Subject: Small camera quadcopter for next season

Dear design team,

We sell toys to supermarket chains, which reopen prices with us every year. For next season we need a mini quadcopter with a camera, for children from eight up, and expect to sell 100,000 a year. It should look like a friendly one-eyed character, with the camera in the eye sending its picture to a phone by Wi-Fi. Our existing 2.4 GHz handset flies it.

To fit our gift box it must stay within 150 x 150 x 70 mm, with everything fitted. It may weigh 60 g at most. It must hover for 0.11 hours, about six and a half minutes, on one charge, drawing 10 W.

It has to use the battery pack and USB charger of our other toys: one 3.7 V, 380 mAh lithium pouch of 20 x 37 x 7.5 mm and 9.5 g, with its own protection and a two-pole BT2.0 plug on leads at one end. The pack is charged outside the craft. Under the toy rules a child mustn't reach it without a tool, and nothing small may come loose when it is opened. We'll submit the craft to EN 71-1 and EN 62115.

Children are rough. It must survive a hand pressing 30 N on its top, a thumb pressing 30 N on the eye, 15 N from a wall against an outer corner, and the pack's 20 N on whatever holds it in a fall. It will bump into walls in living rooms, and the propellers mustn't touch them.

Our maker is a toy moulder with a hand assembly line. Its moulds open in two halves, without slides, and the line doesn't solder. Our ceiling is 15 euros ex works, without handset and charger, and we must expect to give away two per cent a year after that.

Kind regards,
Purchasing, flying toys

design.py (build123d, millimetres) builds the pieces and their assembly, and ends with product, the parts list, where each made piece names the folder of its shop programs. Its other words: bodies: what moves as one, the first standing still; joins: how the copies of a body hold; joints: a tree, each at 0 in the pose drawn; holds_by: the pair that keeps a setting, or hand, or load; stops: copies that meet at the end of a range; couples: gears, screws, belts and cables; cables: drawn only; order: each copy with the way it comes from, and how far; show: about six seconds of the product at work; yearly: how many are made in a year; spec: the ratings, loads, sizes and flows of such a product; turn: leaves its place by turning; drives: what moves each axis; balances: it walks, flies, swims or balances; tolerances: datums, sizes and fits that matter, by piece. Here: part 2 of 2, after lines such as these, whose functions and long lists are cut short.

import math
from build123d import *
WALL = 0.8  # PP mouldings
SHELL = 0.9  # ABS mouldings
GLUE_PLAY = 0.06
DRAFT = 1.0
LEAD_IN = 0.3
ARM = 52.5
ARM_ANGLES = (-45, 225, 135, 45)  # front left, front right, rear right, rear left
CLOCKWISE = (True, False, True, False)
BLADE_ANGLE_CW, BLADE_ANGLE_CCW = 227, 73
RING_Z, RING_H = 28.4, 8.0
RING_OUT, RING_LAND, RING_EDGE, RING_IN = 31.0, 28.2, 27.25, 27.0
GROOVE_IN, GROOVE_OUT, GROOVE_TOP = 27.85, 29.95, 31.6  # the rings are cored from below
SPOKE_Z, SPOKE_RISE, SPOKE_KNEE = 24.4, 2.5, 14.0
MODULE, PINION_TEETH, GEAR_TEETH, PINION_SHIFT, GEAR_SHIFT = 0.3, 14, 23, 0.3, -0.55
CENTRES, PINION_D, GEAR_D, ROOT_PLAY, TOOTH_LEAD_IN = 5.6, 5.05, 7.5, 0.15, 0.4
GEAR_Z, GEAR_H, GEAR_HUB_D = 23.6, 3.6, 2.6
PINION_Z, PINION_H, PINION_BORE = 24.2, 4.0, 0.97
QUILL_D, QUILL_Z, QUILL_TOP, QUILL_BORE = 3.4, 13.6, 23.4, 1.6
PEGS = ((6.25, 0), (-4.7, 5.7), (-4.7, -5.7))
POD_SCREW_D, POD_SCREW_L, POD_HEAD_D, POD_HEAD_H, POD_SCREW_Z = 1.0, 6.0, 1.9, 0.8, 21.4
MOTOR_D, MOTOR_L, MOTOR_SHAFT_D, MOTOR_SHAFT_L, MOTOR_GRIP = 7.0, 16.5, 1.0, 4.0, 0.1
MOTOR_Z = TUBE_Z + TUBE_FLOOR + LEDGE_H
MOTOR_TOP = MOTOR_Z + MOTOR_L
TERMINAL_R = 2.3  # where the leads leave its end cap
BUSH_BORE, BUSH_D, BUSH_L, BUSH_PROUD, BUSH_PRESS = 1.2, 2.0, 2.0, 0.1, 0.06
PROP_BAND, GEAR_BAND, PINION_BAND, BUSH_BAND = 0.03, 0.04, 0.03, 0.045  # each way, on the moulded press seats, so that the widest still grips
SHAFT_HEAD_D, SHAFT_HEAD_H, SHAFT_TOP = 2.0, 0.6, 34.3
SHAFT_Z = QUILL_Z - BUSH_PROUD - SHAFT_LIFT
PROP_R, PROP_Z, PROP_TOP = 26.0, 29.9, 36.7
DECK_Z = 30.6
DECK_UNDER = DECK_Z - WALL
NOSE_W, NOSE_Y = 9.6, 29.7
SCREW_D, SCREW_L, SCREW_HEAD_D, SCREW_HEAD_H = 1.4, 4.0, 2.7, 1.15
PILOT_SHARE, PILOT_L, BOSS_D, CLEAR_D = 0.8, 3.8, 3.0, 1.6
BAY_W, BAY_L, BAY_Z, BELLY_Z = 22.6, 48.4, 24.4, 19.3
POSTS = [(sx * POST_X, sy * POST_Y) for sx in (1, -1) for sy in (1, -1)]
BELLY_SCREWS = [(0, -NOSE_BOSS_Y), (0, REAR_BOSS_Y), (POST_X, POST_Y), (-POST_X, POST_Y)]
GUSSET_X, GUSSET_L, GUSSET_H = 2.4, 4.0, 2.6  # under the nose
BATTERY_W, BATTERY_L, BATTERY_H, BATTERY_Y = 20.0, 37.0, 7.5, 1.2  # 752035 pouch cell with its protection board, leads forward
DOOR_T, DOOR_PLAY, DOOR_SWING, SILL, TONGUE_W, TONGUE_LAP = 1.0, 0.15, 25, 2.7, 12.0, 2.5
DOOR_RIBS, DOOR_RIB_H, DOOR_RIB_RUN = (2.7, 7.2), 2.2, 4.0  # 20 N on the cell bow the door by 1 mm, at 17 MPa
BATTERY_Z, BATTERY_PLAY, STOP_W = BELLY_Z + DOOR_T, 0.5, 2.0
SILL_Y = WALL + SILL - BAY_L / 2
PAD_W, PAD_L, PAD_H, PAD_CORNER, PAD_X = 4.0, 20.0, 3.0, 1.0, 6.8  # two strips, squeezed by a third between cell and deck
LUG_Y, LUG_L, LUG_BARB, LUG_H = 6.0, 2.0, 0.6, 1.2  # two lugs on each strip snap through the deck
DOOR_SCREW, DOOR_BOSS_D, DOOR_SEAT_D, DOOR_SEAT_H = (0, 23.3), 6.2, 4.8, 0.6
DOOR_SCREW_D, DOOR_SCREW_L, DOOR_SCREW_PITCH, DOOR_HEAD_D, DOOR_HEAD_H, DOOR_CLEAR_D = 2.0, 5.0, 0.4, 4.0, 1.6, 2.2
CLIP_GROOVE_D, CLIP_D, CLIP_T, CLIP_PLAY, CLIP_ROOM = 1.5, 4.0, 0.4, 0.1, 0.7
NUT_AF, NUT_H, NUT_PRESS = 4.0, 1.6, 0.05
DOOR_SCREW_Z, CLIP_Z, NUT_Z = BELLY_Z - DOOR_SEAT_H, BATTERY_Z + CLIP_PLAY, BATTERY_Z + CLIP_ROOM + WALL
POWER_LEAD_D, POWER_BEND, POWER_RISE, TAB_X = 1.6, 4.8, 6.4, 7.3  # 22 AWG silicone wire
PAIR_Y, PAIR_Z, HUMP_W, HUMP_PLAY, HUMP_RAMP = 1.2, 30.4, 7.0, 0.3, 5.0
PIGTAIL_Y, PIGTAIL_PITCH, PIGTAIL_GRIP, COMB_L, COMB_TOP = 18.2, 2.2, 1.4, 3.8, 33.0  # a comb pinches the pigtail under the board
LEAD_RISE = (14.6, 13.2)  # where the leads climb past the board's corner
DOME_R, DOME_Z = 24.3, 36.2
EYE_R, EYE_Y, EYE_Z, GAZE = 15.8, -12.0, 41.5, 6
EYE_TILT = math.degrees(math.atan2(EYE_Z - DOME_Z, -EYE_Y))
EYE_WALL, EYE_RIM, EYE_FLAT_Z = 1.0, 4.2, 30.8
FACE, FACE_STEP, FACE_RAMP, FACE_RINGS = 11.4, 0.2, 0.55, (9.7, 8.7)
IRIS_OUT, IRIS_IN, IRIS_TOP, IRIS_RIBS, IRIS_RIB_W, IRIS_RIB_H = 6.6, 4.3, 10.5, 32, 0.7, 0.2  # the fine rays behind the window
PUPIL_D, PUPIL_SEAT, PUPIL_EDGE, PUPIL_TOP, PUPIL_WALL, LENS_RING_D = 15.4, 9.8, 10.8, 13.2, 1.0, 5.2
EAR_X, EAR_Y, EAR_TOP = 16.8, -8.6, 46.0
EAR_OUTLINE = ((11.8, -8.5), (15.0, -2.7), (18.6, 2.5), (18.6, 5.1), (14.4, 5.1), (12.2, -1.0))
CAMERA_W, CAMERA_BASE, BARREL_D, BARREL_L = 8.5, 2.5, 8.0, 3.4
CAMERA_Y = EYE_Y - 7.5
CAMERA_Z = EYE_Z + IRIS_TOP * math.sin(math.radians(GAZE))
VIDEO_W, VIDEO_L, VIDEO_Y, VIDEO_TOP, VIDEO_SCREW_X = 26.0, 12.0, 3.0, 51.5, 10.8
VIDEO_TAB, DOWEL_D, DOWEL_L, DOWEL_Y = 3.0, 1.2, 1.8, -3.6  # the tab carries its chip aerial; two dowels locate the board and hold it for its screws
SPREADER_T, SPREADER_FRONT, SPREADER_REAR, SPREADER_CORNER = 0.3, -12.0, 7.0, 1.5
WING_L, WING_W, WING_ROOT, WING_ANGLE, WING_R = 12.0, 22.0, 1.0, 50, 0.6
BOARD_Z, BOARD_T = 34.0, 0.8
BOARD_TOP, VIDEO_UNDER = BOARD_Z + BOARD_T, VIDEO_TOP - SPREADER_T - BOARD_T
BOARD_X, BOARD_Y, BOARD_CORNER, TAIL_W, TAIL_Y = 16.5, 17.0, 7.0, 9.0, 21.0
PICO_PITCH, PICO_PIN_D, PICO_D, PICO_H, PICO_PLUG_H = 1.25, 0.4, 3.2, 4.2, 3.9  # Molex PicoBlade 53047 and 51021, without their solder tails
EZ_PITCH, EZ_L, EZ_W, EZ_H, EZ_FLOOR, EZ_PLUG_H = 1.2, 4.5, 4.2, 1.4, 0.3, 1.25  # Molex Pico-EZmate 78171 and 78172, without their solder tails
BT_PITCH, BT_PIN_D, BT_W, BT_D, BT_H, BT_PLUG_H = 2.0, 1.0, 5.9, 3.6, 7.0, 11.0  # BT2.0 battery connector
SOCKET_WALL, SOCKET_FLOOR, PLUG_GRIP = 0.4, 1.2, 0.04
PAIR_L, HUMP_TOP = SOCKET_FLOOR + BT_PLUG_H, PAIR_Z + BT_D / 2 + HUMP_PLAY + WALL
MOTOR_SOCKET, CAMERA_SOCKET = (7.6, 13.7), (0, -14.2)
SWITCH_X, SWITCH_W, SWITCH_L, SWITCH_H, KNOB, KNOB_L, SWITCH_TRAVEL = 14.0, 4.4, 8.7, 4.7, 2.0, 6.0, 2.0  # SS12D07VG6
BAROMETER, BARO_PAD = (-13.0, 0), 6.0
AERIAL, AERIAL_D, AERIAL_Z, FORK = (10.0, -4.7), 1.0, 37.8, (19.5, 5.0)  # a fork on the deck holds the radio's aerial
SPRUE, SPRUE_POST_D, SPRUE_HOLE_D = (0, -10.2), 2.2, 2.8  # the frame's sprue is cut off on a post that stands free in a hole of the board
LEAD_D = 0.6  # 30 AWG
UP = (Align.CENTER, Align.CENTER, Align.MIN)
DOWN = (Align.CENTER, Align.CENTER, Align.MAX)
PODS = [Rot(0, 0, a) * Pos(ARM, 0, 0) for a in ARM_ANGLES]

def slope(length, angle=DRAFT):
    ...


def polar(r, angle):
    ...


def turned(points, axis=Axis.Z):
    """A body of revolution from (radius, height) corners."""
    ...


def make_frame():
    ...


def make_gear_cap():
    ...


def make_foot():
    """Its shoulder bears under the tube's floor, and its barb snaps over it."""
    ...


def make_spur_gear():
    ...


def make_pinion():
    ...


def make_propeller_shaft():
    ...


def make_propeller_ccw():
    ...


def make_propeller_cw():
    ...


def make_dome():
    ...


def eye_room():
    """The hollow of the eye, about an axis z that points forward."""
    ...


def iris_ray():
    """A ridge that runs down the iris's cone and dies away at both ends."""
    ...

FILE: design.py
def make_eye():
    gaze = Plane.XY.rotated((90 - GAZE, 0, 0))
    rim = Plane.XY.rotated((90 - EYE_TILT, 0, 0)).offset(EYE_RIM)
    face_r = math.sqrt(EYE_R ** 2 - FACE ** 2)
    seat = (PUPIL_D + GLUE_PLAY) / 2
    with BuildPart() as eye:
        with BuildSketch(Plane.XZ):
            with BuildLine():
                ThreePointArc((0, -EYE_R), (EYE_R, 0), (face_r, FACE))
                steps = [p for k, r in enumerate(FACE_RINGS) for p in ((r + FACE_RAMP, FACE - k * FACE_STEP), (r, FACE - (k + 1) * FACE_STEP))]
                Polyline((face_r, FACE), *steps, (seat + FACE_RAMP, PUPIL_EDGE + FACE_STEP), (seat, PUPIL_EDGE), (seat, PUPIL_SEAT), (IRIS_OUT, PUPIL_SEAT),
                         (IRIS_IN, IRIS_TOP), (0, IRIS_TOP), (0, -EYE_R))
            make_face()
        ball = revolve(axis=Axis.Z, mode=Mode.PRIVATE)
        add(gaze * ball)
        with Locations(gaze):
            with PolarLocations(0, IRIS_RIBS):
                add(iris_ray())
        add(eye_room(), mode=Mode.SUBTRACT)
        split(bisect_by=rim, keep=Keep.TOP)
        split(bisect_by=Plane.XY.offset(EYE_FLAT_Z - EYE_Z), keep=Keep.TOP)

        # Collar for the camera's barrel, and two fingers that keep its base square
        cradle = Plane.XZ.offset(EYE_Y - CAMERA_Y).shift_origin((0, CAMERA_Y - EYE_Y, CAMERA_Z - EYE_Z))
        with BuildPart(mode=Mode.PRIVATE) as collar:
            with BuildSketch(cradle):
                Circle(BARREL_D / 2 + SHELL)
            extrude(amount=5, taper=-DRAFT)
            with BuildSketch(cradle.offset(-1.5)):
                with GridLocations(CAMERA_W + SHELL + 0.1, 0, 2, 1):
                    Rectangle(SHELL - 0.1, 3)
            extrude(amount=6.5, taper=-0.6)
            split(bisect_by=gaze.offset(IRIS_TOP - 0.7), keep=Keep.BOTTOM)
        add(collar.part)
        grip = (BARREL_D + GLUE_PLAY) / 2
        add(cradle * turned([(0, 0), (grip + LEAD_IN, 0), (grip, LEAD_IN), (grip, 2.6), (grip + 0.15, 6), (0, 6)]), mode=Mode.SUBTRACT)

        # Two slotted ears for the screws
        ear_y, ear_top = EAR_Y - EYE_Y, EAR_TOP - EYE_Z
        with BuildPart(mode=Mode.PRIVATE) as ears:
            with BuildSketch(Plane.YZ):
                thick, thin = slope(ear_y + 10, 0.6), slope(2, 0.6)
                Polygon((-10, ear_top + thick), (-10, ear_top - SHELL - thick), (ear_y + 2, ear_top - SHELL + thin), (ear_y + 2, ear_top - thin), align=None)
            extrude(amount=DOME_R, both=True)
            with BuildSketch():
                Polygon(*EAR_OUTLINE, align=None)
                with Locations((EAR_X, ear_y + 1.5)):
                    SlotCenterToCenter(3, SCREW_D + 0.1, rotation=90, mode=Mode.SUBTRACT)
                mirror(about=Plane.YZ)
            extrude(amount=EYE_R, mode=Mode.INTERSECT)
        add(ears.part)
    return eye.part


def make_pupil():
    """The domed window over iris and lens."""
    r, edge, apex = PUPIL_D / 2, PUPIL_EDGE - PUPIL_SEAT, PUPIL_TOP - PUPIL_SEAT
    land = r - PUPIL_WALL
    with BuildPart() as pupil:
        with BuildSketch(Plane.XZ):
            with BuildLine():
                Polyline((land, 0.45), (land + 0.1, 0), (r - 0.15, 0), (r, LEAD_IN), (r, edge))
                TangentArc((0, apex), (r, edge), tangent=(1, 0))
                Line((0, apex), (0, apex - PUPIL_WALL))
                TangentArc((0, apex - PUPIL_WALL), (land, 0.45), tangent=(1, 0))
            make_face()
        revolve(axis=Axis.Z)
    return pupil.part


def make_belly_cover():
    height, inner_w, inner_l = BAY_Z - BELLY_Z, BAY_W - 2 * WALL, BAY_L - 2 * WALL
    ledge = BATTERY_Z + 0.05
    with BuildPart() as belly:
        with BuildSketch(Plane.XY.offset(BAY_Z)):
            RectangleRounded(BAY_W, BAY_L, 0.6)
        extrude(amount=-height, taper=0.6)
        with BuildSketch(Plane.XY.offset(BAY_Z)):
            with Locations((0, -(NOSE_Y + BAY_L / 2 - 1) / 2)):
                RectangleRounded(NOSE_W, NOSE_Y - BAY_L / 2 + 1, 0.9)
            for x, y in BELLY_SCREWS[1:]:
                with Locations(Pos(x, y) * Rot(0, 0, math.copysign(90, -x) if x else 0) * Pos(0, -2)):
                    SlotCenterToCenter(4, BOSS_D + (1 if x else 2.4), rotation=90)
            with Locations(*BELLY_SCREWS):
                Circle(CLEAR_D / 2, mode=Mode.SUBTRACT)
        extrude(amount=-WALL)
        with BuildSketch(Plane.XY.offset(BAY_Z)):
            Rectangle(inner_w, inner_l)
        extrude(amount=-height, taper=0.6, mode=Mode.SUBTRACT)

        # The door's tongue lies on the sill at the front, whose load two gussets take to the nose's screw
        with Locations((0, SILL_Y, BELLY_Z)):
            Box(inner_w + 0.2, SILL + 0.2, DOOR_T, align=(Align.CENTER, Align.MAX, Align.MIN))
        wall, plate = WALL / 2 - BAY_L / 2, BAY_Z - WALL
        with BuildSketch(*[Plane.YZ.offset(sx * GUSSET_X) for sx in (1, -1)]):
            Polygon((wall, plate), (wall - GUSSET_L, plate), (wall, plate - GUSSET_H), align=None)
        extrude(amount=WALL / 2, both=True)

        # Stops for the battery and the door, which also locate the cover in the frame
        between = BATTERY_L + 2 * BATTERY_PLAY + WALL
        with BuildSketch(Plane.XY.offset(ledge)):
            with Locations((0, BATTERY_Y)):
                with GridLocations(inner_w - STOP_W + 0.4, between, 2, 2):
                    Rectangle(STOP_W + 0.4, WALL)
        extrude(amount=BAY_Z - ledge, taper=0.5)
        with BuildSketch(Plane.XY.offset(BAY_Z)):
            with Locations((0, BATTERY_Y)):
                with GridLocations(inner_w - STOP_W + 0.05, between, 2, 2):
                    Rectangle(STOP_W - 0.3, WALL - 0.08)
        extrude(amount=1.2, taper=3)

        # Boss for the door's screw: a notch for the door's lug, room for the clip, and the nut's pocket, open toward the frame
        with Locations(DOOR_SCREW):
            r, room, hole = DOOR_BOSS_D / 2, CLIP_D / 2 + 0.25, DOOR_CLEAR_D / 2
            add(turned([(0, BATTERY_Z), (r, BATTERY_Z), (r + 0.02, NUT_Z), (r + 0.02, BAY_Z), (0, BAY_Z)]))
            add(turned([(0, BELLY_Z), (r + DOOR_PLAY, BELLY_Z), (r + DOOR_PLAY, BATTERY_Z), (room, BATTERY_Z), (room, BATTERY_Z + CLIP_ROOM),
                        (hole + LEAD_IN, BATTERY_Z + CLIP_ROOM), (hole, BATTERY_Z + CLIP_ROOM + LEAD_IN), (hole, NUT_Z), (0, NUT_Z)]), mode=Mode.SUBTRACT)
        for z, flats in ((NUT_Z, NUT_AF - NUT_PRESS), (NUT_Z + NUT_H, NUT_AF - NUT_PRESS), (BAY_Z, NUT_AF + LEAD_IN)):
            with BuildSketch(Plane.XY.offset(z)):
                with Locations(DOOR_SCREW):
                    RegularPolygon(flats / 2, 6, major_radius=False)
        loft(ruled=True, mode=Mode.SUBTRACT)
    return belly.part


def door_rib(start, end):
    """A rib under the door, between two points in plan, that runs out in a ramp at each end."""
    length = math.dist(start, end)
    section = lambda x, h: Wire.make_polygon([(x, -WALL / 2, 0.1), (x, WALL / 2, 0.1), (x, WALL / 2 - slope(h), -h), (x, slope(h) - WALL / 2, -h)])
    ramp = min(DOOR_RIB_RUN, length / 5)
    rib = Solid.make_loft([section(0, 0.3), section(ramp, DOOR_RIB_H), section(length - ramp, DOOR_RIB_H), section(length, 0.3)], ruled=True)
    return Pos(*start, BELLY_Z) * Rot(0, 0, math.degrees(math.atan2(end[1] - start[1], end[0] - start[0]))) * rib


def make_battery_door():
    front, rear, under = SILL_Y + DOOR_PLAY, BAY_L / 2 - WALL - 0.06 - DOOR_PLAY, BATTERY_Z + DOOR_PLAY
    width = BAY_W - 2 * WALL - 0.12 - 2 * DOOR_PLAY
    with BuildPart() as door:
        with BuildSketch(Plane.XY.offset(BELLY_Z)):
            with Locations((0, front)):
                RectangleRounded(width, rear - front, 0.5, align=(Align.CENTER, Align.MIN))
            with Locations(DOOR_SCREW):
                Circle(DOOR_BOSS_D / 2)
        extrude(amount=DOOR_T)

        # The front edge is bevelled, so that the door swings about its tongue
        with BuildSketch(Plane.YZ):
            Polygon((front, BELLY_Z), (front + slope(DOOR_T - 0.2, DOOR_SWING), BELLY_Z), (front, BATTERY_Z - 0.2), align=None)
        extrude(amount=width / 2, both=True, mode=Mode.SUBTRACT)
        with BuildSketch(Plane.YZ):
            tip, root = SILL_Y - TONGUE_LAP, front + DOOR_T + 0.2
            Polygon((root, BATTERY_Z), (front, BATTERY_Z), (front, under), (tip + 0.2, under), (tip, under + 0.2), (tip, under + DOOR_T),
                    (root - 0.05, under + DOOR_T), align=None)
        extrude(amount=TONGUE_W / 2, both=True)

        # Four ribs along the door; a cross rib takes the outer ones' load to the screw
        for x in DOOR_RIBS:
            for side in (1, -1):
                add(door_rib((side * x, front + 0.6), (side * x, rear + (1 if x < DOOR_BOSS_D / 2 else -0.2))))
        add(door_rib((1 - width / 2, rear - DOOR_RIB_RUN), (width / 2 - 1, rear - DOOR_RIB_RUN)))
        with Locations((*DOOR_SCREW, DOOR_SCREW_Z)):
            Cone(DOOR_SEAT_D / 2, DOOR_SEAT_D / 2 + 0.2, DOOR_SEAT_H, align=UP)
            Cylinder(DOOR_CLEAR_D / 2, DOOR_SEAT_H + DOOR_T, align=UP, mode=Mode.SUBTRACT)
    return door.part


def spreader_holes():
    """Middle and diameter of the holes for the video board's screws and dowels."""
    return [((sx * VIDEO_SCREW_X, y), d) for y, d in ((0, CLEAR_D), (DOWEL_Y, DOWEL_D + 0.1)) for sx in (1, -1)]


def make_heat_spreader():
    """Its top is z = 0; the wing hangs down toward the louvres."""
    bend_z = -SPREADER_T - WING_R
    with BuildPart() as spreader:
        with BuildSketch(Plane.XY.offset(-SPREADER_T)) as plate:
            with Locations((0, SPREADER_FRONT)):
                Rectangle(VIDEO_W, SPREADER_REAR - SPREADER_FRONT, align=(Align.CENTER, Align.MIN))
            fillet(plate.vertices().group_by(Axis.Y)[0], SPREADER_CORNER)
            for at, d in spreader_holes():
                with Locations(at):
                    Circle(d / 2, mode=Mode.SUBTRACT)
        extrude(amount=SPREADER_T)
        revolve(spreader.faces().sort_by(Axis.Y)[-1], Axis((0, SPREADER_REAR, bend_z), (-1, 0, 0)), WING_ANGLE)
        with BuildSketch(Plane(Pos(0, SPREADER_REAR, bend_z) * Rot(-WING_ANGLE, 0, 0) * Pos(0, 0, WING_R))) as wing:
            half = [(VIDEO_W / 2, 0), (VIDEO_W / 2, WING_ROOT), (WING_W / 2, WING_L)]
            Polygon(*half, *[(-x, y) for x, y in reversed(half)], align=None)
            fillet(wing.vertices().group_by(Axis.Y)[-1], SPREADER_CORNER)
        extrude(amount=SPREADER_T)
    return spreader.part


def make_battery_pad():
    """Die cut on its side. Its lugs are pushed up through the deck, and their heads spread above it."""
    neck, head, deck = LUG_L / 2, LUG_L / 2 + LUG_BARB, PAD_H + WALL
    with BuildPart() as pad:
        with BuildSketch(Plane.YZ):
            Rectangle(PAD_L, PAD_H, align=(Align.CENTER, Align.MIN))
            with Locations((-LUG_Y, 0), (LUG_Y, 0)):
                Polygon((-neck, PAD_H - 0.1), (neck, PAD_H - 0.1), (neck, deck), (head, deck), (neck - 0.4, deck + LUG_H), (0.4 - neck, deck + LUG_H),
                        (-head, deck), (-neck, deck), align=None)
        extrude(amount=PAD_W / 2, both=True)
    return pad.part


def make_barometer_pad():
    with BuildPart() as pad:
        with BuildSketch():
            RectangleRounded(BARO_PAD, BARO_PAD, PAD_CORNER)
        extrude(amount=PAD_H)
    return pad.part


def board_outline():
    half = [(BOARD_X - BOARD_CORNER, -BOARD_Y), (BOARD_X, BOARD_CORNER - BOARD_Y), (BOARD_X, BOARD_Y - BOARD_CORNER), (BOARD_X - BOARD_CORNER, BOARD_Y),
            (TAIL_W / 2 + 1.5, BOARD_Y), (TAIL_W / 2, BOARD_Y + 1.5), (TAIL_W / 2, TAIL_Y)]
    return half + [(-x, y) for x, y in reversed(half)]


def make_flight_board():
    with BuildPart() as board:
        with BuildSketch():
            Polygon(*board_outline(), align=None)
            with Locations(*POSTS):
                Circle(CLEAR_D / 2, mode=Mode.SUBTRACT)
            with Locations(SPRUE):
                Circle(SPRUE_HOLE_D / 2, mode=Mode.SUBTRACT)
        extrude(amount=BOARD_T)
    return board.part


# Bought parts


def make_motor():
    """The can with its end cap; the front face is z = 0."""
    r = MOTOR_D / 2
    with BuildPart() as motor:
        add(turned([(0, -MOTOR_L), (r - LEAD_IN, -MOTOR_L), (r, LEAD_IN - MOTOR_L), (r, -LEAD_IN), (r - LEAD_IN, 0), (1.2, 0), (1.2, 0.4),
                    (MOTOR_SHAFT_D / 2 + 0.02, 0.4), (MOTOR_SHAFT_D / 2 + 0.02, 1.5 - MOTOR_L), (0, 1.5 - MOTOR_L)]))
    return motor.part


def make_motor_rotor():
    r = MOTOR_SHAFT_D / 2
    with BuildPart() as rotor:
        add(turned([(0, 1.55 - MOTOR_L), (r, 1.55 - MOTOR_L), (r, MOTOR_SHAFT_L - 0.2), (r - 0.15, MOTOR_SHAFT_L), (0, MOTOR_SHAFT_L)]))
    return rotor.part


def make_bush():
    with BuildPart() as bush:
        Cylinder(BUSH_D / 2, BUSH_L, align=UP)
        chamfer(bush.edges().filter_by(GeomType.CIRCLE), 0.1)
        Hole(BUSH_BORE / 2)
    return bush.part


def tapping_screw(d, length, head_d, head_h):
    r, head = d / 2, head_d / 2
    with BuildPart() as screw:
        add(turned([(0, -length), (0.1 * d, -length), (r, 0.8 * d - length), (r, 0), (head, 0), (head, 0.6 * head_h), (0.7 * head, head_h), (0, head_h)]))
        with BuildSketch(Plane.XY.offset(head_h)):
            Rectangle(d, d / 4)
            Rectangle(d / 4, d)
        extrude(amount=-head_h / 2, mode=Mode.SUBTRACT)
    return screw.part


def make_screw():
    return tapping_screw(SCREW_D, SCREW_L, SCREW_HEAD_D, SCREW_HEAD_H)


def make_pod_screw():
    return tapping_screw(POD_SCREW_D, POD_SCREW_L, POD_HEAD_D, POD_HEAD_H)


def make_door_screw():
    r, head, groove = DOOR_SCREW_D / 2, DOOR_HEAD_D / 2, DOOR_SCREW_Z - CLIP_Z
    with BuildPart() as screw:
        add(turned([(0, -DOOR_SCREW_L), (r - 0.25, -DOOR_SCREW_L), (r, 0.25 - DOOR_SCREW_L), (r, groove - CLIP_T - 0.05), (CLIP_GROOVE_D / 2, groove - CLIP_T - 0.05),
                    (CLIP_GROOVE_D / 2, groove), (r, groove), (r, 0), (head, 0), (head, 0.45 * DOOR_HEAD_H), (0.6 * head, DOOR_HEAD_H), (0, DOOR_HEAD_H)]))
        with BuildSketch(Plane.XY.offset(DOOR_HEAD_H)):
            Rectangle(DOOR_SCREW_D, DOOR_SCREW_D / 4)
            Rectangle(DOOR_SCREW_D / 4, DOOR_SCREW_D)
        extrude(amount=-DOOR_HEAD_H / 2, mode=Mode.SUBTRACT)
    return screw.part


def make_door_clip():
    """Its mouth opens toward +x."""
    with BuildPart() as clip:
        with BuildSketch():
            Circle(CLIP_D / 2)
            Circle(CLIP_GROOVE_D / 2, mode=Mode.SUBTRACT)
            Rectangle(CLIP_D, 0.85 * CLIP_GROOVE_D, align=(Align.MIN, Align.CENTER), mode=Mode.SUBTRACT)
        extrude(amount=CLIP_T)
    return clip.part


def make_door_nut():
    with BuildPart() as nut:
        with BuildSketch():
            RegularPolygon(NUT_AF / 2, 6, major_radius=False)
        extrude(amount=NUT_H)
        r = NUT_AF / 2
        add(turned([(DOOR_SCREW_D / 2, 0), (r, 0), (r + 0.4, 0.3), (r + 0.4, NUT_H - 0.3), (r, NUT_H), (DOOR_SCREW_D / 2, NUT_H)]), mode=Mode.INTERSECT)
    return nut.part


def make_battery():
    with BuildPart() as cell:
        Box(BATTERY_W, BATTERY_L, BATTERY_H, align=UP)
        fillet(cell.edges().filter_by(Axis.Y), 1.5)
    return cell.part


def make_camera_head():
    """It looks along z; its base ends at z = 0."""
    with BuildPart() as camera:
        Box(CAMERA_W, CAMERA_W, CAMERA_BASE, align=DOWN)
        add(turned([(0, 0), (BARREL_D / 2, 0), (BARREL_D / 2, BARREL_L - LEAD_IN), (BARREL_D / 2 - LEAD_IN, BARREL_L),
                    (LENS_RING_D / 2, BARREL_L), (LENS_RING_D / 2 - 0.2, BARREL_L + 0.3), (2, BARREL_L + 0.3), (1.3, BARREL_L - 0.2), (0, BARREL_L)]))
    return camera.part


def make_video_board():
    """Its top is z = 0; the chips hang below."""
    with BuildPart() as video:
        with BuildSketch():
            RectangleRounded(VIDEO_W, VIDEO_L, 1.5)
            RectangleRounded(VIDEO_W / 2 + VIDEO_TAB, VIDEO_L / 2, 1, align=(Align.MAX, Align.CENTER))
            with GridLocations(2 * VIDEO_SCREW_X, 0, 2, 1):
                Circle(CLEAR_D / 2, mode=Mode.SUBTRACT)
                with Locations((0, DOWEL_Y)):
                    Circle(DOWEL_D / 2, mode=Mode.SUBTRACT)
        extrude(amount=-BOARD_T)
        for x, y, w, l, h in ((-3.4, 1, 7, 7, 0.9), (4, 1.5, 5, 5, 0.9), (0, -4.5, 9, 2.5, 1.2), (1.1 - VIDEO_W / 2 - VIDEO_TAB, 0, 1.6, 3.2, 1.1)):
            with Locations((x, y, -BOARD_T)):
                Box(w, l, h, align=DOWN)
    return video.part


def pico(poles):
    """Width, depth, poles, pitch and pin of a PicoBlade connector."""
    return (poles - 1) * PICO_PITCH + 3, PICO_D, poles, PICO_PITCH, PICO_PIN_D


def socket(height, width, depth, poles, pitch, pin_d):
    """A shrouded header with its pins, and a key slot in its -y wall."""
    with BuildPart() as header:
        Box(width, depth, height, align=UP)
        with Locations((0, 0, SOCKET_FLOOR)):
            Box(width - 2 * SOCKET_WALL, depth - 2 * SOCKET_WALL, height, align=UP, mode=Mode.SUBTRACT)
            Box(1.1, depth, height, align=(Align.CENTER, Align.MAX, Align.MIN), mode=Mode.SUBTRACT)
            with GridLocations(pitch, 0, poles, 1):
                Cylinder(pin_d / 2, height - SOCKET_FLOOR - 0.6, align=UP)
    return header.part


def plug(height, width, depth, poles, pitch, pin_d):
    """A housing with its contacts' bores, key and grip flange, standing on the header's floor."""
    with BuildPart() as housing:
        with Locations((0, 0, SOCKET_FLOOR)):
            Box(width - 2 * SOCKET_WALL + PLUG_GRIP, depth - 2 * SOCKET_WALL, height, align=UP)
            chamfer(housing.edges().group_by(Axis.Z)[0], LEAD_IN)
            with Locations((0, 0, LEAD_IN)):
                Box(1.0, depth / 2, height - LEAD_IN, align=(Align.CENTER, Align.MAX, Align.MIN))
            with GridLocations(pitch, 0, poles, 1):
                Cylinder(pin_d / 2, height - 1, align=UP, mode=Mode.SUBTRACT)
        with Locations((0, 0, SOCKET_FLOOR + height)):
            Box(width, depth - 2 * SOCKET_WALL, 0.6, align=DOWN)
    return housing.part


def make_motor_socket():
    """A flat header that takes its plug from above; the leads leave through the notch in its +x wall, which keys the plug."""
    with BuildPart() as header:
        Box(EZ_L, EZ_W, EZ_H, align=UP)
        with Locations((0, 0, EZ_FLOOR)):
            Box(EZ_L - 2 * SOCKET_WALL, EZ_W - 2 * SOCKET_WALL, EZ_H, align=UP, mode=Mode.SUBTRACT)
            Box(EZ_L, 2 * EZ_PITCH, EZ_H, align=(Align.MIN, Align.CENTER, Align.MIN), mode=Mode.SUBTRACT)
            with GridLocations(0, EZ_PITCH, 1, 2):
                Box(1.2, 0.2, 0.7, align=(Align.MAX, Align.CENTER, Align.MIN))
    return header.part


def make_motor_plug():
    with BuildPart() as housing:
        with Locations((0, 0, EZ_FLOOR)):
            Box(EZ_L - 2 * SOCKET_WALL, EZ_W - 2 * SOCKET_WALL + PLUG_GRIP, EZ_PLUG_H, align=UP)
            chamfer(housing.edges().group_by(Axis.Z)[0], LEAD_IN)
            Box(EZ_L / 2, 2 * EZ_PITCH - 0.1, EZ_PLUG_H, align=(Align.MIN, Align.CENTER, Align.MIN))
            with GridLocations(0, EZ_PITCH, 1, 2):
                Box(1.2, 0.2, 0.8, align=(Align.MAX, Align.CENTER, Align.MIN), mode=Mode.SUBTRACT)
    return housing.part


def make_camera_socket():
    return socket(PICO_H, *pico(3))


def make_camera_plug():
    return plug(PICO_PLUG_H, *pico(3))


def make_battery_socket():
    return socket(BT_H, BT_W, BT_D, 2, BT_PITCH, BT_PIN_D)


def make_battery_plug():
    return plug(BT_PLUG_H, BT_W, BT_D, 2, BT_PITCH, BT_PIN_D)


def make_switch():
    """It hangs under z = 0."""
    with BuildPart() as switch:
        Box(SWITCH_W, SWITCH_L, SWITCH_H, align=DOWN)
        with Locations((0, 0, -SWITCH_H)):
            Box(KNOB + 0.1, KNOB + SWITCH_TRAVEL, 1, align=UP, mode=Mode.SUBTRACT)
        with Locations((0, 0, 0.5 - SWITCH_H)):
            Box(KNOB + 1.1, KNOB + SWITCH_TRAVEL + 2.2, 1.6, align=UP, mode=Mode.SUBTRACT)
    return switch.part


def make_switch_knob():
    with BuildPart() as knob:
        with Locations((0, 0, 0.55 - SWITCH_H)):
            Box(KNOB + 1, KNOB + 2, 1.5, align=UP)
            Box(KNOB, KNOB, KNOB_L + 0.55, align=DOWN)
    return knob.part


BLADE_ANGLES = [BLADE_ANGLE_CW if cw else BLADE_ANGLE_CCW for cw in CLOCKWISE]
ROTORS = [pod * Rot(0, 0, blade_angle - arm) for pod, blade_angle, arm in zip(PODS, BLADE_ANGLES, ARM_ANGLES)]
MOTORS = [pod * Pos(-CENTRES, 0) for pod in PODS]
# With the gear's first tooth on the pod's x, a gap of the gear faces the pinion's first tooth.
PINIONS = [motor * Rot(0, 0, (arm - blade_angle) * GEAR_TEETH / PINION_TEETH) for motor, blade_angle, arm in zip(MOTORS, BLADE_ANGLES, ARM_ANGLES)]
SIGNS = [tuple(math.copysign(1, v) for v in polar(1, a)) for a in ARM_ANGLES]
MOTOR_SOCKETS = [Pos(sx * MOTOR_SOCKET[0], sy * MOTOR_SOCKET[1], BOARD_TOP) * Rot(0, 0, 90 - sx * 90) for sx, sy in SIGNS]
CAMERA_SOCKET_AT = Pos(*CAMERA_SOCKET, BOARD_TOP)
BATTERY_SOCKET_AT = Pos(0, PAIR_Y, PAIR_Z) * Rot(90, 0, 0)
EYE_AT = Pos(0, EYE_Y, EYE_Z)
FROM_BELOW = Rot(180, 0, 0)

if __name__ == "__main__":
    gear_cap, foot, bush = make_gear_cap(), make_foot(), make_bush()
    screw, pod_screw = make_screw(), make_pod_screw()
    motor, motor_rotor, pinion = make_motor(), make_motor_rotor(), make_pinion()
    shaft, spur_gear = make_propeller_shaft(), make_spur_gear()
    propeller_cw, propeller_ccw = make_propeller_cw(), make_propeller_ccw()
    motor_socket, motor_plug, battery_pad = make_motor_socket(), make_motor_plug(), make_battery_pad()
    assembly = Compound(children=[
        Location() * make_frame(),  # Frame-1
        *[pod * gear_cap for pod in PODS],  # Gear cap
        *[pod * Pos(x, y, POD_SCREW_Z) * FROM_BELOW * pod_screw for pod in PODS for x, y in PEGS[1:]],  # Pod screw
        *[at * foot for at in MOTORS],  # Foot
        *[pod * Pos(0, 0, z) * bush for z in (QUILL_TOP + BUSH_PROUD - BUSH_L, QUILL_Z - BUSH_PROUD) for pod in PODS],  # Bush
        *[at * Pos(0, 0, MOTOR_TOP) * motor for at in MOTORS[1::2]],  # Motor CW
        *[at * Pos(0, 0, MOTOR_TOP) * motor for at in MOTORS[0::2]],  # Motor CCW
        *[at * Pos(0, 0, MOTOR_TOP) * motor_rotor for at in MOTORS[1::2]],  # Motor rotor CW
        *[at * Pos(0, 0, MOTOR_TOP) * motor_rotor for at in MOTORS[0::2]],  # Motor rotor CCW
        *[at * Pos(0, 0, PINION_Z) * pinion for at in PINIONS],  # Pinion
        *[at * Pos(0, 0, SHAFT_Z) * shaft for at in ROTORS],  # Propeller shaft
        *[at * Pos(0, 0, GEAR_Z) * spur_gear for at in ROTORS],  # Spur gear
        *[at * Pos(0, 0, PROP_Z) * propeller_cw for at in ROTORS[0::2]],  # Propeller CW
        *[at * Pos(0, 0, PROP_Z) * propeller_ccw for at in ROTORS[1::2]],  # Propeller CCW
        Pos(0, 0, BOARD_Z) * make_flight_board(),  # Flight board-1
        *[at * motor_socket for at in MOTOR_SOCKETS],  # Motor socket
        *[at * motor_plug for at in MOTOR_SOCKETS],  # Motor plug
        CAMERA_SOCKET_AT * make_camera_socket(),  # Camera socket-1
        CAMERA_SOCKET_AT * make_camera_plug(),  # Camera plug-1
        BATTERY_SOCKET_AT * make_battery_socket(),  # Battery socket-1
        BATTERY_SOCKET_AT * make_battery_plug(),  # Battery plug-1
        Pos(SWITCH_X, 0, BOARD_Z) * make_switch(),  # Power switch-1
        Pos(SWITCH_X, -SWITCH_TRAVEL / 2, BOARD_Z) * make_switch_knob(),  # Switch knob-1
        Pos(*BAROMETER, BOARD_TOP) * make_barometer_pad(),  # Barometer pad-1
        Location() * make_dome(),  # Dome-1
        EYE_AT * make_eye(),  # Eye-1
        EYE_AT * Rot(90 - GAZE, 0, 0) * Pos(0, 0, PUPIL_SEAT) * make_pupil(),  # Pupil-1
        Pos(0, CAMERA_Y, CAMERA_Z) * Rot(90, 0, 0) * make_camera_head(),  # Camera head-1
        Pos(0, VIDEO_Y, VIDEO_TOP - SPREADER_T) * make_video_board(),  # Video board-1
        Pos(0, VIDEO_Y, VIDEO_TOP) * make_heat_spreader(),  # Heat spreader-1
        Location() * make_belly_cover(),  # Belly cover-1
        Location() * make_battery_door(),  # Battery door-1
        Pos(0, BATTERY_Y, BATTERY_Z) * make_battery(),  # Battery-1
        *[Pos(sx * PAD_X, BATTERY_Y, DECK_UNDER - PAD_H) * battery_pad for sx in (1, -1)],  # Battery pad
        *[Pos(x, y, BOARD_TOP) * screw for x, y in POSTS],  # Screw
        *[Pos(sx * EAR_X, EAR_Y, EAR_TOP - SHELL) * FROM_BELOW * screw for sx in (1, -1)],  # Screw
        *[Pos(sx * VIDEO_SCREW_X, VIDEO_Y, VIDEO_UNDER) * FROM_BELOW * screw for sx in (1, -1)],  # Screw
        *[Pos(x, y, BAY_Z - WALL) * FROM_BELOW * screw for x, y in BELLY_SCREWS],  # Screw
        Pos(*DOOR_SCREW, DOOR_SCREW_Z) * FROM_BELOW * make_door_screw(),  # Door screw-1
        Pos(*DOOR_SCREW, CLIP_Z) * make_door_clip(),  # Door clip-1
        Pos(*DOOR_SCREW, NUT_Z) * make_door_nut(),  # Door nut-1
    ])


def on_pod(pod, point, way):
    """A cable's point and direction, given in a pod's own axes."""
    at = (pod * Pos(point)).position
    return at, (pod * Pos(Vector(point) + Vector(way))).position - at


def lead(d, finish, *points):
    """A cable through (point, direction) pairs on the frame."""
    return {"d": d, "finish": finish, "through": [["frame", list(at), list(way)] for at, way in points]}


def motor_lead(k, side, colour):
    """Out of the end cap, round through the open floor, up the tube's slot, under the inboard spoke, through ring and deck, and over into its plug."""
    pod, (sx, sy), y, rise = PODS[k], SIGNS[k], side * LEAD_D / 2, SPOKE_RISE / (RING_IN - SPOKE_KNEE)
    slot, channel, bend = -CENTRES - MOTOR_D / 2 - LEAD_D / 2 - 0.05, SPOKE_Z + 0.9, 2.0
    hole, z = (sx * LEAD_RISE[0], sy * LEAD_RISE[1] + side * sx * 0.4), BOARD_TOP + EZ_FLOOR + EZ_PLUG_H / 2
    terminal = side * TERMINAL_R
    return lead(
        LEAD_D, f"{colour} plastic",
        on_pod(pod, (-CENTRES, terminal, MOTOR_Z), (0, 0, -1)), on_pod(pod, ((slot - CENTRES) / 2, (terminal + y) / 2, MOTOR_Z - bend), (slot + CENTRES, y - terminal, 0)),
        on_pod(pod, (slot, y, MOTOR_Z), (0, 0, 1)), on_pod(pod, (slot, y, channel - 2.4), (0, 0, 1)),
        on_pod(pod, (slot - 2.4, y, channel), (-1, 0, 0)), on_pod(pod, (-SPOKE_KNEE - 2, y, channel + 2 * rise), (-1, 0, rise)),
        on_pod(pod, (-GROOVE_IN - 1.5, y, channel + SPOKE_RISE + 0.3), (-1, 0, rise)),
        ((*hole, DECK_Z + 1), (0, 0, 1)), ((*hole, z - bend), (0, 0, 1)), ((hole[0] - sx * bend, hole[1], z), (-sx, 0, 0)),
        ((sx * (MOTOR_SOCKET[0] + EZ_L / 2), sy * MOTOR_SOCKET[1] + side * sx * EZ_PITCH / 2, z), (-sx, 0, 0)))


def camera_lead(pole, colour):
    """From the plug to the video board in a loop of 80 mm, so that the head lies beside the deck while it is plugged in."""
    x, top, bend = pole * PICO_PITCH, BOARD_TOP + SOCKET_FLOOR + PICO_PLUG_H, 2.0
    lane, z, end = pole * (LEAD_D + 0.1), top + bend, 2.5 - VIDEO_SCREW_X
    return lead(
        LEAD_D, f"{colour} plastic",
        ((x, CAMERA_SOCKET[1], top), (0, 0, 1)), ((x, CAMERA_SOCKET[1] + bend, z), (0, 1, 0)), ((5, -7 - lane, z), (1, 0, 0)),
        ((13 + lane, 1, z), (0, 1, 0)), ((0, 12 + lane, z), (-1, 0, 0)), ((-15 - lane, 0, z), (0, -1, 0)),
        ((end - 3, -4 - lane, z + 1), (1, 0, 0.3)), ((end + lane, 0, z + 3), (0, 1, 0.3)), ((end + lane, VIDEO_Y + 2, VIDEO_UNDER), (0, 0, 1)))


def flex_tail():
    """40 mm long and folded twice, so that the video board hangs outside the dome while the eye is screwed in."""
    low, end = CAMERA_Z + 1, VIDEO_UNDER - 0.6
    middle, front, rear = (low + end) / 2, EYE_Y + 1, VIDEO_Y - 6
    bend = (end - low) / 4
    return lead(
        0.2, "#c8801e plastic",
        ((0, CAMERA_Y + CAMERA_BASE, low), (0, 1, 0)), ((0, rear, low), (0, 1, 0)), ((0, rear + bend, low + bend), (0, 0, 1)), ((0, rear, middle), (0, -1, 0)),
        ((0, front, middle), (0, -1, 0)), ((0, front - bend, middle + bend), (0, 0, 1)), ((0, front, end), (0, 1, 0)), ((0, VIDEO_Y - 5.75, end), (0, 1, 0)))


def battery_lead(pole, colour):
    """From a tab of the cell, round the front room and back over the cell into the plug."""
    x, face, over = pole * BT_PITCH / 2, BATTERY_Y - BATTERY_L / 2, (BATTERY_Z + BATTERY_H + DECK_UNDER) / 2
    across = pole * TAB_X - x
    drop = math.sqrt((2 * POWER_BEND) ** 2 - across ** 2)
    return lead(
        POWER_LEAD_D, f"{colour} rubber",
        ((pole * TAB_X, face, over - drop), (0, -1, 0)), ((x + across / 2, face - POWER_BEND, over - drop / 2), (-across, 0, drop)),
        ((x, face, over), (0, 1, 0)), ((x, PAIR_Y - PAIR_L, PAIR_Z), (0, 1, 0)))


def pigtail(pole, colour):
    """From the board down through the comb and over the cell to the socket. Hanging free, it holds the socket 5 to 12 mm outside the bay."""
    x, over = pole * PIGTAIL_PITCH / 2, (BATTERY_Z + BATTERY_H + DECK_UNDER) / 2
    return lead(
        POWER_LEAD_D, f"{colour} rubber",
        ((x, PIGTAIL_Y, BOARD_Z), (0, 0, -1)), ((x, PIGTAIL_Y - BOARD_Z + over, over), (0, -1, 0)), ((x, PAIR_Y + POWER_RISE, over), (0, -1, 0)),
        ((pole * BT_PITCH / 2, PAIR_Y, PAIR_Z), (0, -1, 0)))


def aerial():
    """31 mm of wire from the board through the fork; its far end is free."""
    (x, y), bend = AERIAL, AERIAL_Z - BOARD_TOP
    return lead(
        AERIAL_D, "black plastic",
        ((x, y, BOARD_TOP), (0, 0, 1)), ((x + bend, y, AERIAL_Z), (1, 0, 0)), ((FORK[0] - bend, y, AERIAL_Z), (1, 0, 0)), ((FORK[0], y + bend, AERIAL_Z), (0, 1, 0)),
        ((*FORK, AERIAL_Z), (0, 1, 0)), ((FORK[0] - 4, FORK[1] + 10, AERIAL_Z), (-0.8, 1, 0)))


def copies(name, numbers=(1, 2, 3, 4)):
    return [f"{name}-{n}" for n in numbers]


AXES = ("front left", "front right", "rear right", "rear left")
PROPELLERS = ("Propeller CW-1", "Propeller CCW-1", "Propeller CW-2", "Propeller CCW-2")
CANS = ("Motor CCW-1", "Motor CW-1", "Motor CCW-2", "Motor CW-2")
ARMATURES = [can.replace("Motor", "Motor rotor") for can in CANS]
HOVER_TORQUE, FULL_TORQUE, FULL_RPM, FULL_THRUST = 0.00067, 0.0011, 22000, 0.22
ABOVE, BELOW = [0, 0, 1], [0, 0, -1]
WHITE = "#f2f2f2 plastic"
MOTOR_NAME = "716 coreless DC motor 3.7 V 3 W, 58000 rpm, knurled shaft, {}"
product = {
    "name": "Mini camera quadcopter",
    "yearly": 100000,
    "pieces": {
        "Frame": {"folder": "frame", "material": "PP", "finish": WHITE},
        "Gear cap": {"folder": "gear_cap", "material": "PP", "finish": WHITE},

        "Foot": {"folder": "foot", "material": "TPE", "finish": "#808284 plastic"},
        "Propeller CW": {"folder": "propeller_cw", "material": "PP", "finish": WHITE},
        "Propeller CCW": {"folder": "propeller_ccw", "material": "PP", "finish": WHITE},
        "Propeller shaft": {"folder": "propeller_shaft", "material": "stainless steel 304", "finish": "stainless steel"},
        "Spur gear": {"folder": "spur_gear", "material": "acetal (POM)", "finish": "white plastic"},
        "Pinion": {"folder": "pinion", "material": "PA6", "finish": "black plastic"},
        "Dome": {"folder": "dome", "material": "ABS", "finish": "#d01410 plastic"},
        "Eye": {"folder": "eye", "material": "ABS", "finish": WHITE},
        "Pupil": {"folder": "pupil", "material": "PC", "finish": "#8c8c8e tinted clear"},
        "Belly cover": {"folder": "belly_cover", "material": "PP", "finish": WHITE},
        "Battery door": {"folder": "battery_door", "material": "PP", "finish": WHITE},
        "Flight board": {"folder": "flight_board", "material": "FR4", "finish": "#1c6b38 plastic"},
        "Heat spreader": {"folder": "heat_spreader", "material": "aluminium 3003-H14", "finish": "black anodised aluminium"},
        "Battery pad": {"folder": "battery_pad", "material": "foam", "finish": "black foam"},
        "Barometer pad": {"folder": "barometer_pad", "material": "foam", "finish": "black foam"},
        "Screw": {"bought": "TAPPING 1.4x4"},
        "Pod screw": {"bought": "TAPPING 1x6"},
        "Door screw": {"bought": "captive pan head screw M2 x 5, grooved for a clip", "material": "steel", "finish": "zinc steel", "grams": 0.24, "threads": [
            {"male": True, "d": DOOR_SCREW_D, "pitch": DOOR_SCREW_PITCH, "from": [0, 0, DOOR_SCREW_Z - CLIP_Z - CLIP_T - 0.05], "to": [0, 0, -DOOR_SCREW_L]}]},
        "Door clip": {"bought": "DIN6799 1.5"},
        "Door nut": {"bought": "ISO4032 M2"},
        "Bush": {"bought": "oiled sintered bronze bush 1.2 x 2 x 2", "material": "sintered bronze", "finish": "bronze", "grams": 0.03},
        "Motor CW": {"bought": MOTOR_NAME.format("clockwise"), "material": "steel", "finish": "steel", "grams": 2.6},
        "Motor rotor CW": {"bought": MOTOR_NAME.format("clockwise"), "material": "steel", "finish": "steel", "grams": 0.1},
        "Motor CCW": {"bought": MOTOR_NAME.format("anticlockwise"), "material": "steel", "finish": "steel", "grams": 2.6},
        "Motor rotor CCW": {"bought": MOTOR_NAME.format("anticlockwise"), "material": "steel", "finish": "steel", "grams": 0.1},
        "Motor socket": {"bought": "Molex Pico-EZmate 78171-0002 header, 2 poles, 2.5 A", "material": "PA6", "finish": "#e8e0c8 plastic", "grams": 0.05},
        "Motor plug": {"bought": "Molex Pico-EZmate 78172-0002 plug, 2 poles, 2.5 A", "material": "PA6", "finish": "white plastic", "grams": 0.04},
        "Camera socket": {"bought": "Molex PicoBlade 53047-0310 header, 3 poles, 1 A", "material": "PA6", "finish": "#e8e0c8 plastic", "grams": 0.07},
        "Camera plug": {"bought": "Molex PicoBlade 51021-0300 plug, 3 poles, 1 A", "material": "PA6", "finish": "white plastic", "grams": 0.05},
        "Battery socket": {"bought": "BT2.0 connector, pin housing on a 22 AWG pigtail, 2 poles, 9 A", "material": "PA6", "finish": "#e8e0c8 plastic", "grams": 0.12},
        "Battery plug": {"bought": "BT2.0 connector, cable housing, 2 poles, 9 A", "material": "PA6", "finish": "white plastic", "grams": 0.1},
        "Power switch": {"bought": "slide switch SS12D07VG6 30 V 0.3 A", "material": "steel", "finish": "steel", "grams": 0.3},
        "Switch knob": {"bought": "slide switch SS12D07VG6 30 V 0.3 A", "material": "PA6", "finish": "black plastic", "grams": 0.05},
        "Camera head": {"bought": "camera module 720p, 8.5 x 8.5, on a flex tail", "material": "PC", "finish": "black plastic", "grams": 0.5},
        "Video board": {"bought": "Wi-Fi video circuit board 3.7 V 1 W", "material": "FR4", "finish": "#1d3f7a plastic", "grams": 1.8},
        "Battery": {"bought": "LiPo pouch battery 752035, 3.7 V 380 mAh 25C, with a protection circuit that reads its own thermistor", "material": "aluminium", "finish": "aluminium", "grams": 9.5},
    },
    "tolerances": {
        **{f"Propeller {hand}": {"features": [{"at": [0, 0, (SHAFT_TOP - PROP_Z) / 2], "size": [-PROP_BAND, PROP_BAND]}]} for hand in ("CW", "CCW")},
        "Spur gear": {"features": [{"at": [0, 0, GEAR_H / 2], "size": [-GEAR_BAND, GEAR_BAND]}]},
        "Pinion": {"features": [{"at": [0, 0, PINION_H / 2], "size": [-PINION_BAND, PINION_BAND]}]},
        "Frame": {"features": [{"at": [*polar(ARM, angle), z], "size": [-BUSH_BAND, BUSH_BAND]} for angle in ARM_ANGLES for z in (QUILL_Z + BUSH_L / 2, QUILL_TOP - BUSH_L / 2)]},
    },
    "bodies": {
        "frame": ["Frame-1"],
        **{f"{axis} rotor": [PROPELLERS[k], f"Propeller shaft-{k + 1}", f"Spur gear-{k + 1}"] for k, axis in enumerate(AXES)},
        **{f"{axis} motor": [ARMATURES[k], f"Pinion-{k + 1}"] for k, axis in enumerate(AXES)},
        "switch knob": ["Switch knob-1"],
    },
    "joins": [
        *[[name, "Frame-1", "press"] for name in (*copies("Bush", range(1, 9)), *CANS)],
        *[[name, "Frame-1", "snap"] for name in copies("Foot")],
        # Propellers, gears and pinions sit on knurls, which are drawn plain
        *[[name, f"Propeller shaft-{k + 1}", "press"] for k in range(4) for name in (PROPELLERS[k], f"Spur gear-{k + 1}")],
        *[[f"Pinion-{k + 1}", ARMATURES[k], "press"] for k in range(4)],
        *[[name, "Flight board-1", "solder"] for name in (*copies("Motor socket"), "Camera socket-1", "Power switch-1")],
        # The plugs hold by their contacts' springs and a friction lock, and come out by hand
        *[[f"{kind} plug-{n}", f"{kind} socket-{n}", "press"] for kind, count in (("Motor", 4), ("Camera", 1), ("Battery", 1)) for n in range(1, count + 1)],
        ["Barometer pad-1", "Flight board-1", "glue"],  # at its rim only; the foam yields over the sensor
        *[[name, "Frame-1", "snap"] for name in copies("Battery pad", (1, 2))],
        ["Heat spreader-1", "Video board-1", "glue"],  # by thermal tape, which isn't drawn
        ["Door nut-1", "Belly cover-1", "press"],
        ["Door clip-1", "Door screw-1", "snap"],
        ["Pupil-1", "Eye-1", "glue"],
        ["Camera head-1", "Eye-1", "glue"],
        ["Dome-1", "Frame-1", "snap"],
    ],
    "joints": [
        # Each rotor is driven one way only, the positive one of its axis
        *[{"name": f"{axis} {part}", "type": "hinge", "on": "frame", "moves": f"{axis} {part}", "at": [*list(places[k].position)[:2], GEAR_Z], "axis": BELOW if CLOCKWISE[k] else ABOVE}
          for part, places in (("rotor", PODS), ("motor", MOTORS)) for k, axis in enumerate(AXES)],
        {"name": "power", "type": "slide", "on": "frame", "moves": "switch knob", "at": [SWITCH_X, 0, BOARD_Z - SWITCH_H], "axis": [0, 1, 0], "range": [0, SWITCH_TRAVEL],
         "holds_by": ["Switch knob-1", "Power switch-1"]},
    ],
    "stops": [{"joint": "power", "at": at, "between": ["Switch knob-1", "Power switch-1"]} for at in (0, SWITCH_TRAVEL)],
    "couples": [{"follows": f"{axis} motor", "drive": f"{axis} rotor", "ratio": -GEAR_TEETH / PINION_TEETH, "between": [f"Pinion-{k + 1}", f"Spur gear-{k + 1}"]} for k, axis in enumerate(AXES)],
    # At the propeller: hover takes 17,200 rpm and 0.67 mN m. The controller's limit of 22,000 rpm gives 0.22 N each, 1.6 times the craft's weight in all.
    # With 0.09 ohm in cell, plug and Q5, and 0.71 in each motor's branch, the cell reaches that down to 3.95 V; at 3.7 V it gives 21,000 rpm and 1.5 times.
    "drives": [{"joint": f"{axis} rotor", "by": [CANS[k], ARMATURES[k]], "rated": HOVER_TORQUE, "peak": FULL_TORQUE, "speed": FULL_RPM * 6, "brake": False} for k, axis in enumerate(AXES)],
    "balances": True,
    # Rails: VBAT, 3.7 V and 6.4 A at peak, from the protected cell by 22 AWG leads, plug and pigtail to J1. VSW, the same behind Q5, which the
    #   slide switch SW1 turns on: off, it cuts motors, camera and logic. +2V8, 60 mA, from U5 for processor, sensors, radio and lamps; it holds
    #   when full throttle draws VSW down to 3.1 V.
    # Motors: 1.5 A each at full speed, from VSW; Q1 to Q4 pulse their low sides, D1 to D4 take the flyback; two 30 AWG leads each to J2 to J5.
    #   The shunts R12 to R15 give each motor's current to U1, through R16 to R19: a jammed one draws over 3 A in each pulse.
    # Camera: 0.3 A from VSW and one control wire, by the three leads from J6 to the video board; the flex tail goes on to the head.
    # Sensors: U2 (gyroscope and accelerometer) and U4 (barometer) are on the board. The radio U3 has a 31 mm wire aerial.
    # The cell's protection circuit is the fuse. Its thermistor is wired to the protection chip inside the pack, which opens at 60 C in flight and
    #   on the charger alike, so the pack has two leads. There are no brakes or encoders. U1's firmware, which isn't part of this design, ramps the
    #   motors up, and turns Q1 to Q4 off at the handset's stop command, on loss of signal, and when a motor takes over 2.5 A for 0.1 s.
    "cables": [
        *[motor_lead(k, side, colour) for k in range(4) for side, colour in zip((-1, 1), ("white", "black") if CLOCKWISE[k] else ("red", "blue"))],
        *[camera_lead(pole, colour) for pole, colour in zip((-1, 0, 1), ("red", "black", "yellow"))],
        *[run(pole, colour) for run in (battery_lead, pigtail) for pole, colour in ((1, "red"), (-1, "black"))],
        flex_tail(),  # a flat ribbon with the camera's supply and signals, drawn by its thickness
        aerial(),
    ],
    # Each plug is on its unit's leads: a motor's drops ahead of it straight through the tube and goes up through the deck, the battery's socket
    # drops through the deck with the board, and the camera's plug is pushed in while the head lies beside the deck
    # Each gear is laid into mesh loose, and is held down there while its shaft is pressed up into it. Each propeller is pushed on with its shaft's head backed from below.
    "order": [
        {"put": ["Frame-1"]},
        {"put": copies("Bush"), "from": ABOVE, "travel": 15},
        {"put": copies("Bush", (5, 6, 7, 8)), "from": BELOW, "travel": 15},
        {"put": copies("Foot"), "from": BELOW, "travel": 8},
        *[step for k, axis in enumerate(AXES) for step in (
            {"group": f"{axis} drive", "steps": [{"put": [CANS[k], ARMATURES[k]]}, {"put": [f"Pinion-{k + 1}"], "from": ABOVE, "travel": 6}]},
            {"put": [f"@{axis} drive"], "from": ABOVE, "travel": 30})],
        {"put": copies("Spur gear"), "from": ABOVE, "travel": 14},
        {"put": copies("Propeller shaft"), "from": BELOW, "travel": 32},
        {"put": copies("Gear cap"), "from": ABOVE, "travel": 15},
        {"put": copies("Pod screw", range(1, 9)), "from": BELOW, "travel": 30},
        {"group": "board", "steps": [
            {"put": ["Flight board-1"]},
            {"put": [*copies("Motor socket"), "Camera socket-1", "Barometer pad-1"], "from": ABOVE, "travel": 8},
            {"put": ["Power switch-1", "Switch knob-1"], "from": BELOW, "travel": 8}]},
        {"put": ["@board"], "from": ABOVE, "travel": 15},
        {"put": copies("Screw"), "from": ABOVE, "travel": 10},
        {"put": [*copies("Motor plug"), "Camera plug-1"], "from": ABOVE, "travel": 8},
        {"group": "head", "steps": [
            {"put": ["Dome-1"]},
            {"group": "eye", "steps": [
                {"put": ["Eye-1"]},
                {"put": ["Pupil-1"], "from": [0, *polar(1, 180 - GAZE)], "travel": 6},
                {"put": ["Camera head-1"], "from": [0, 1, 0], "travel": 16}]},
            {"put": ["@eye"], "path": [[0, *polar(12, -40)], [0, 0, -32]]},
            {"put": copies("Screw", (5, 6)), "from": BELOW, "travel": 28},
            {"group": "video", "steps": [{"put": ["Video board-1"]}, {"put": ["Heat spreader-1"], "from": ABOVE, "travel": 12}]},
            {"put": ["@video"], "from": BELOW, "travel": 30},
            {"put": copies("Screw", (7, 8)), "from": BELOW, "travel": 34}]},
        {"put": ["@head"], "from": ABOVE, "travel": 20},
        {"put": copies("Battery pad", (1, 2)), "from": BELOW, "travel": 32},
        {"group": "belly", "steps": [{"put": ["Belly cover-1"]}, {"put": ["Door nut-1"], "from": ABOVE, "travel": 6}]},
        {"put": ["@belly"], "from": BELOW, "travel": 28},
        {"put": copies("Screw", (9, 10, 11, 12)), "from": BELOW, "travel": 30},
        {"group": "connector", "steps": [{"put": ["Battery socket-1"]}, {"put": ["Battery plug-1"], "from": [0, -1, 0], "travel": 8}]},
        {"put": ["@connector"], "from": BELOW, "travel": 35},
        {"put": ["Battery-1"], "from": BELOW, "travel": 32},
        {"group": "door", "steps": [
            {"put": ["Battery door-1"]},
            {"put": ["Door screw-1"], "from": BELOW, "travel": 8},
            {"put": ["Door clip-1"], "from": [-1, 0, 0], "travel": 14}]},
        {"put": ["@door"], "turn": {"at": [0, SILL_Y, BATTERY_Z], "axis": [-1, 0, 0], "angle": DOOR_SWING}, "path": [[0, *polar(SILL, -DOOR_SWING)], [0, 0, -22]]},
        {"put": list(PROPELLERS), "from": ABOVE, "travel": 35},
    ],
    "show": [
        {"move": {"power": SWITCH_TRAVEL}, "seconds": 0.5},
        {"light": True, "seconds": 0.3},
        {"move": {f"{axis} rotor": 720 for axis in AXES}, "seconds": 1.7},
        {"move": {f"{axis} rotor": 3600 for axis in AXES}, "seconds": 3.5, "steady": True},
    ],
    "spec": {
        "size": [136, 136, 60.5],
        "grams": 55,
        "volts": 3.7, "watts": 10.6, "run_hours": 0.11,  # in hover
        "loads": [
            *[{"on": name, "newtons": FULL_THRUST, "way": ABOVE} for name in PROPELLERS],
            {"on": "Dome-1", "newtons": 30, "way": BELOW, "at": [0, 0, DOME_Z + DOME_R]},  # a hand on it, or a landing at 60 g
            {"on": "Frame-1", "newtons": 15, "way": [*polar(-1, ARM_ANGLES[0]), 0], "at": [*polar(ARM + RING_OUT, ARM_ANGLES[0]), RING_Z]},  # a guard against a wall
            {"on": "Battery door-1", "newtons": 20, "way": BELOW},  # the cell in a fall
            {"on": "Eye-1", "newtons": 30, "way": [0, 1, 0], "at": [0, EYE_Y - FACE, EYE_Z + FACE_RINGS[0]]},  # a thumb on the eye
        ],
    },
}
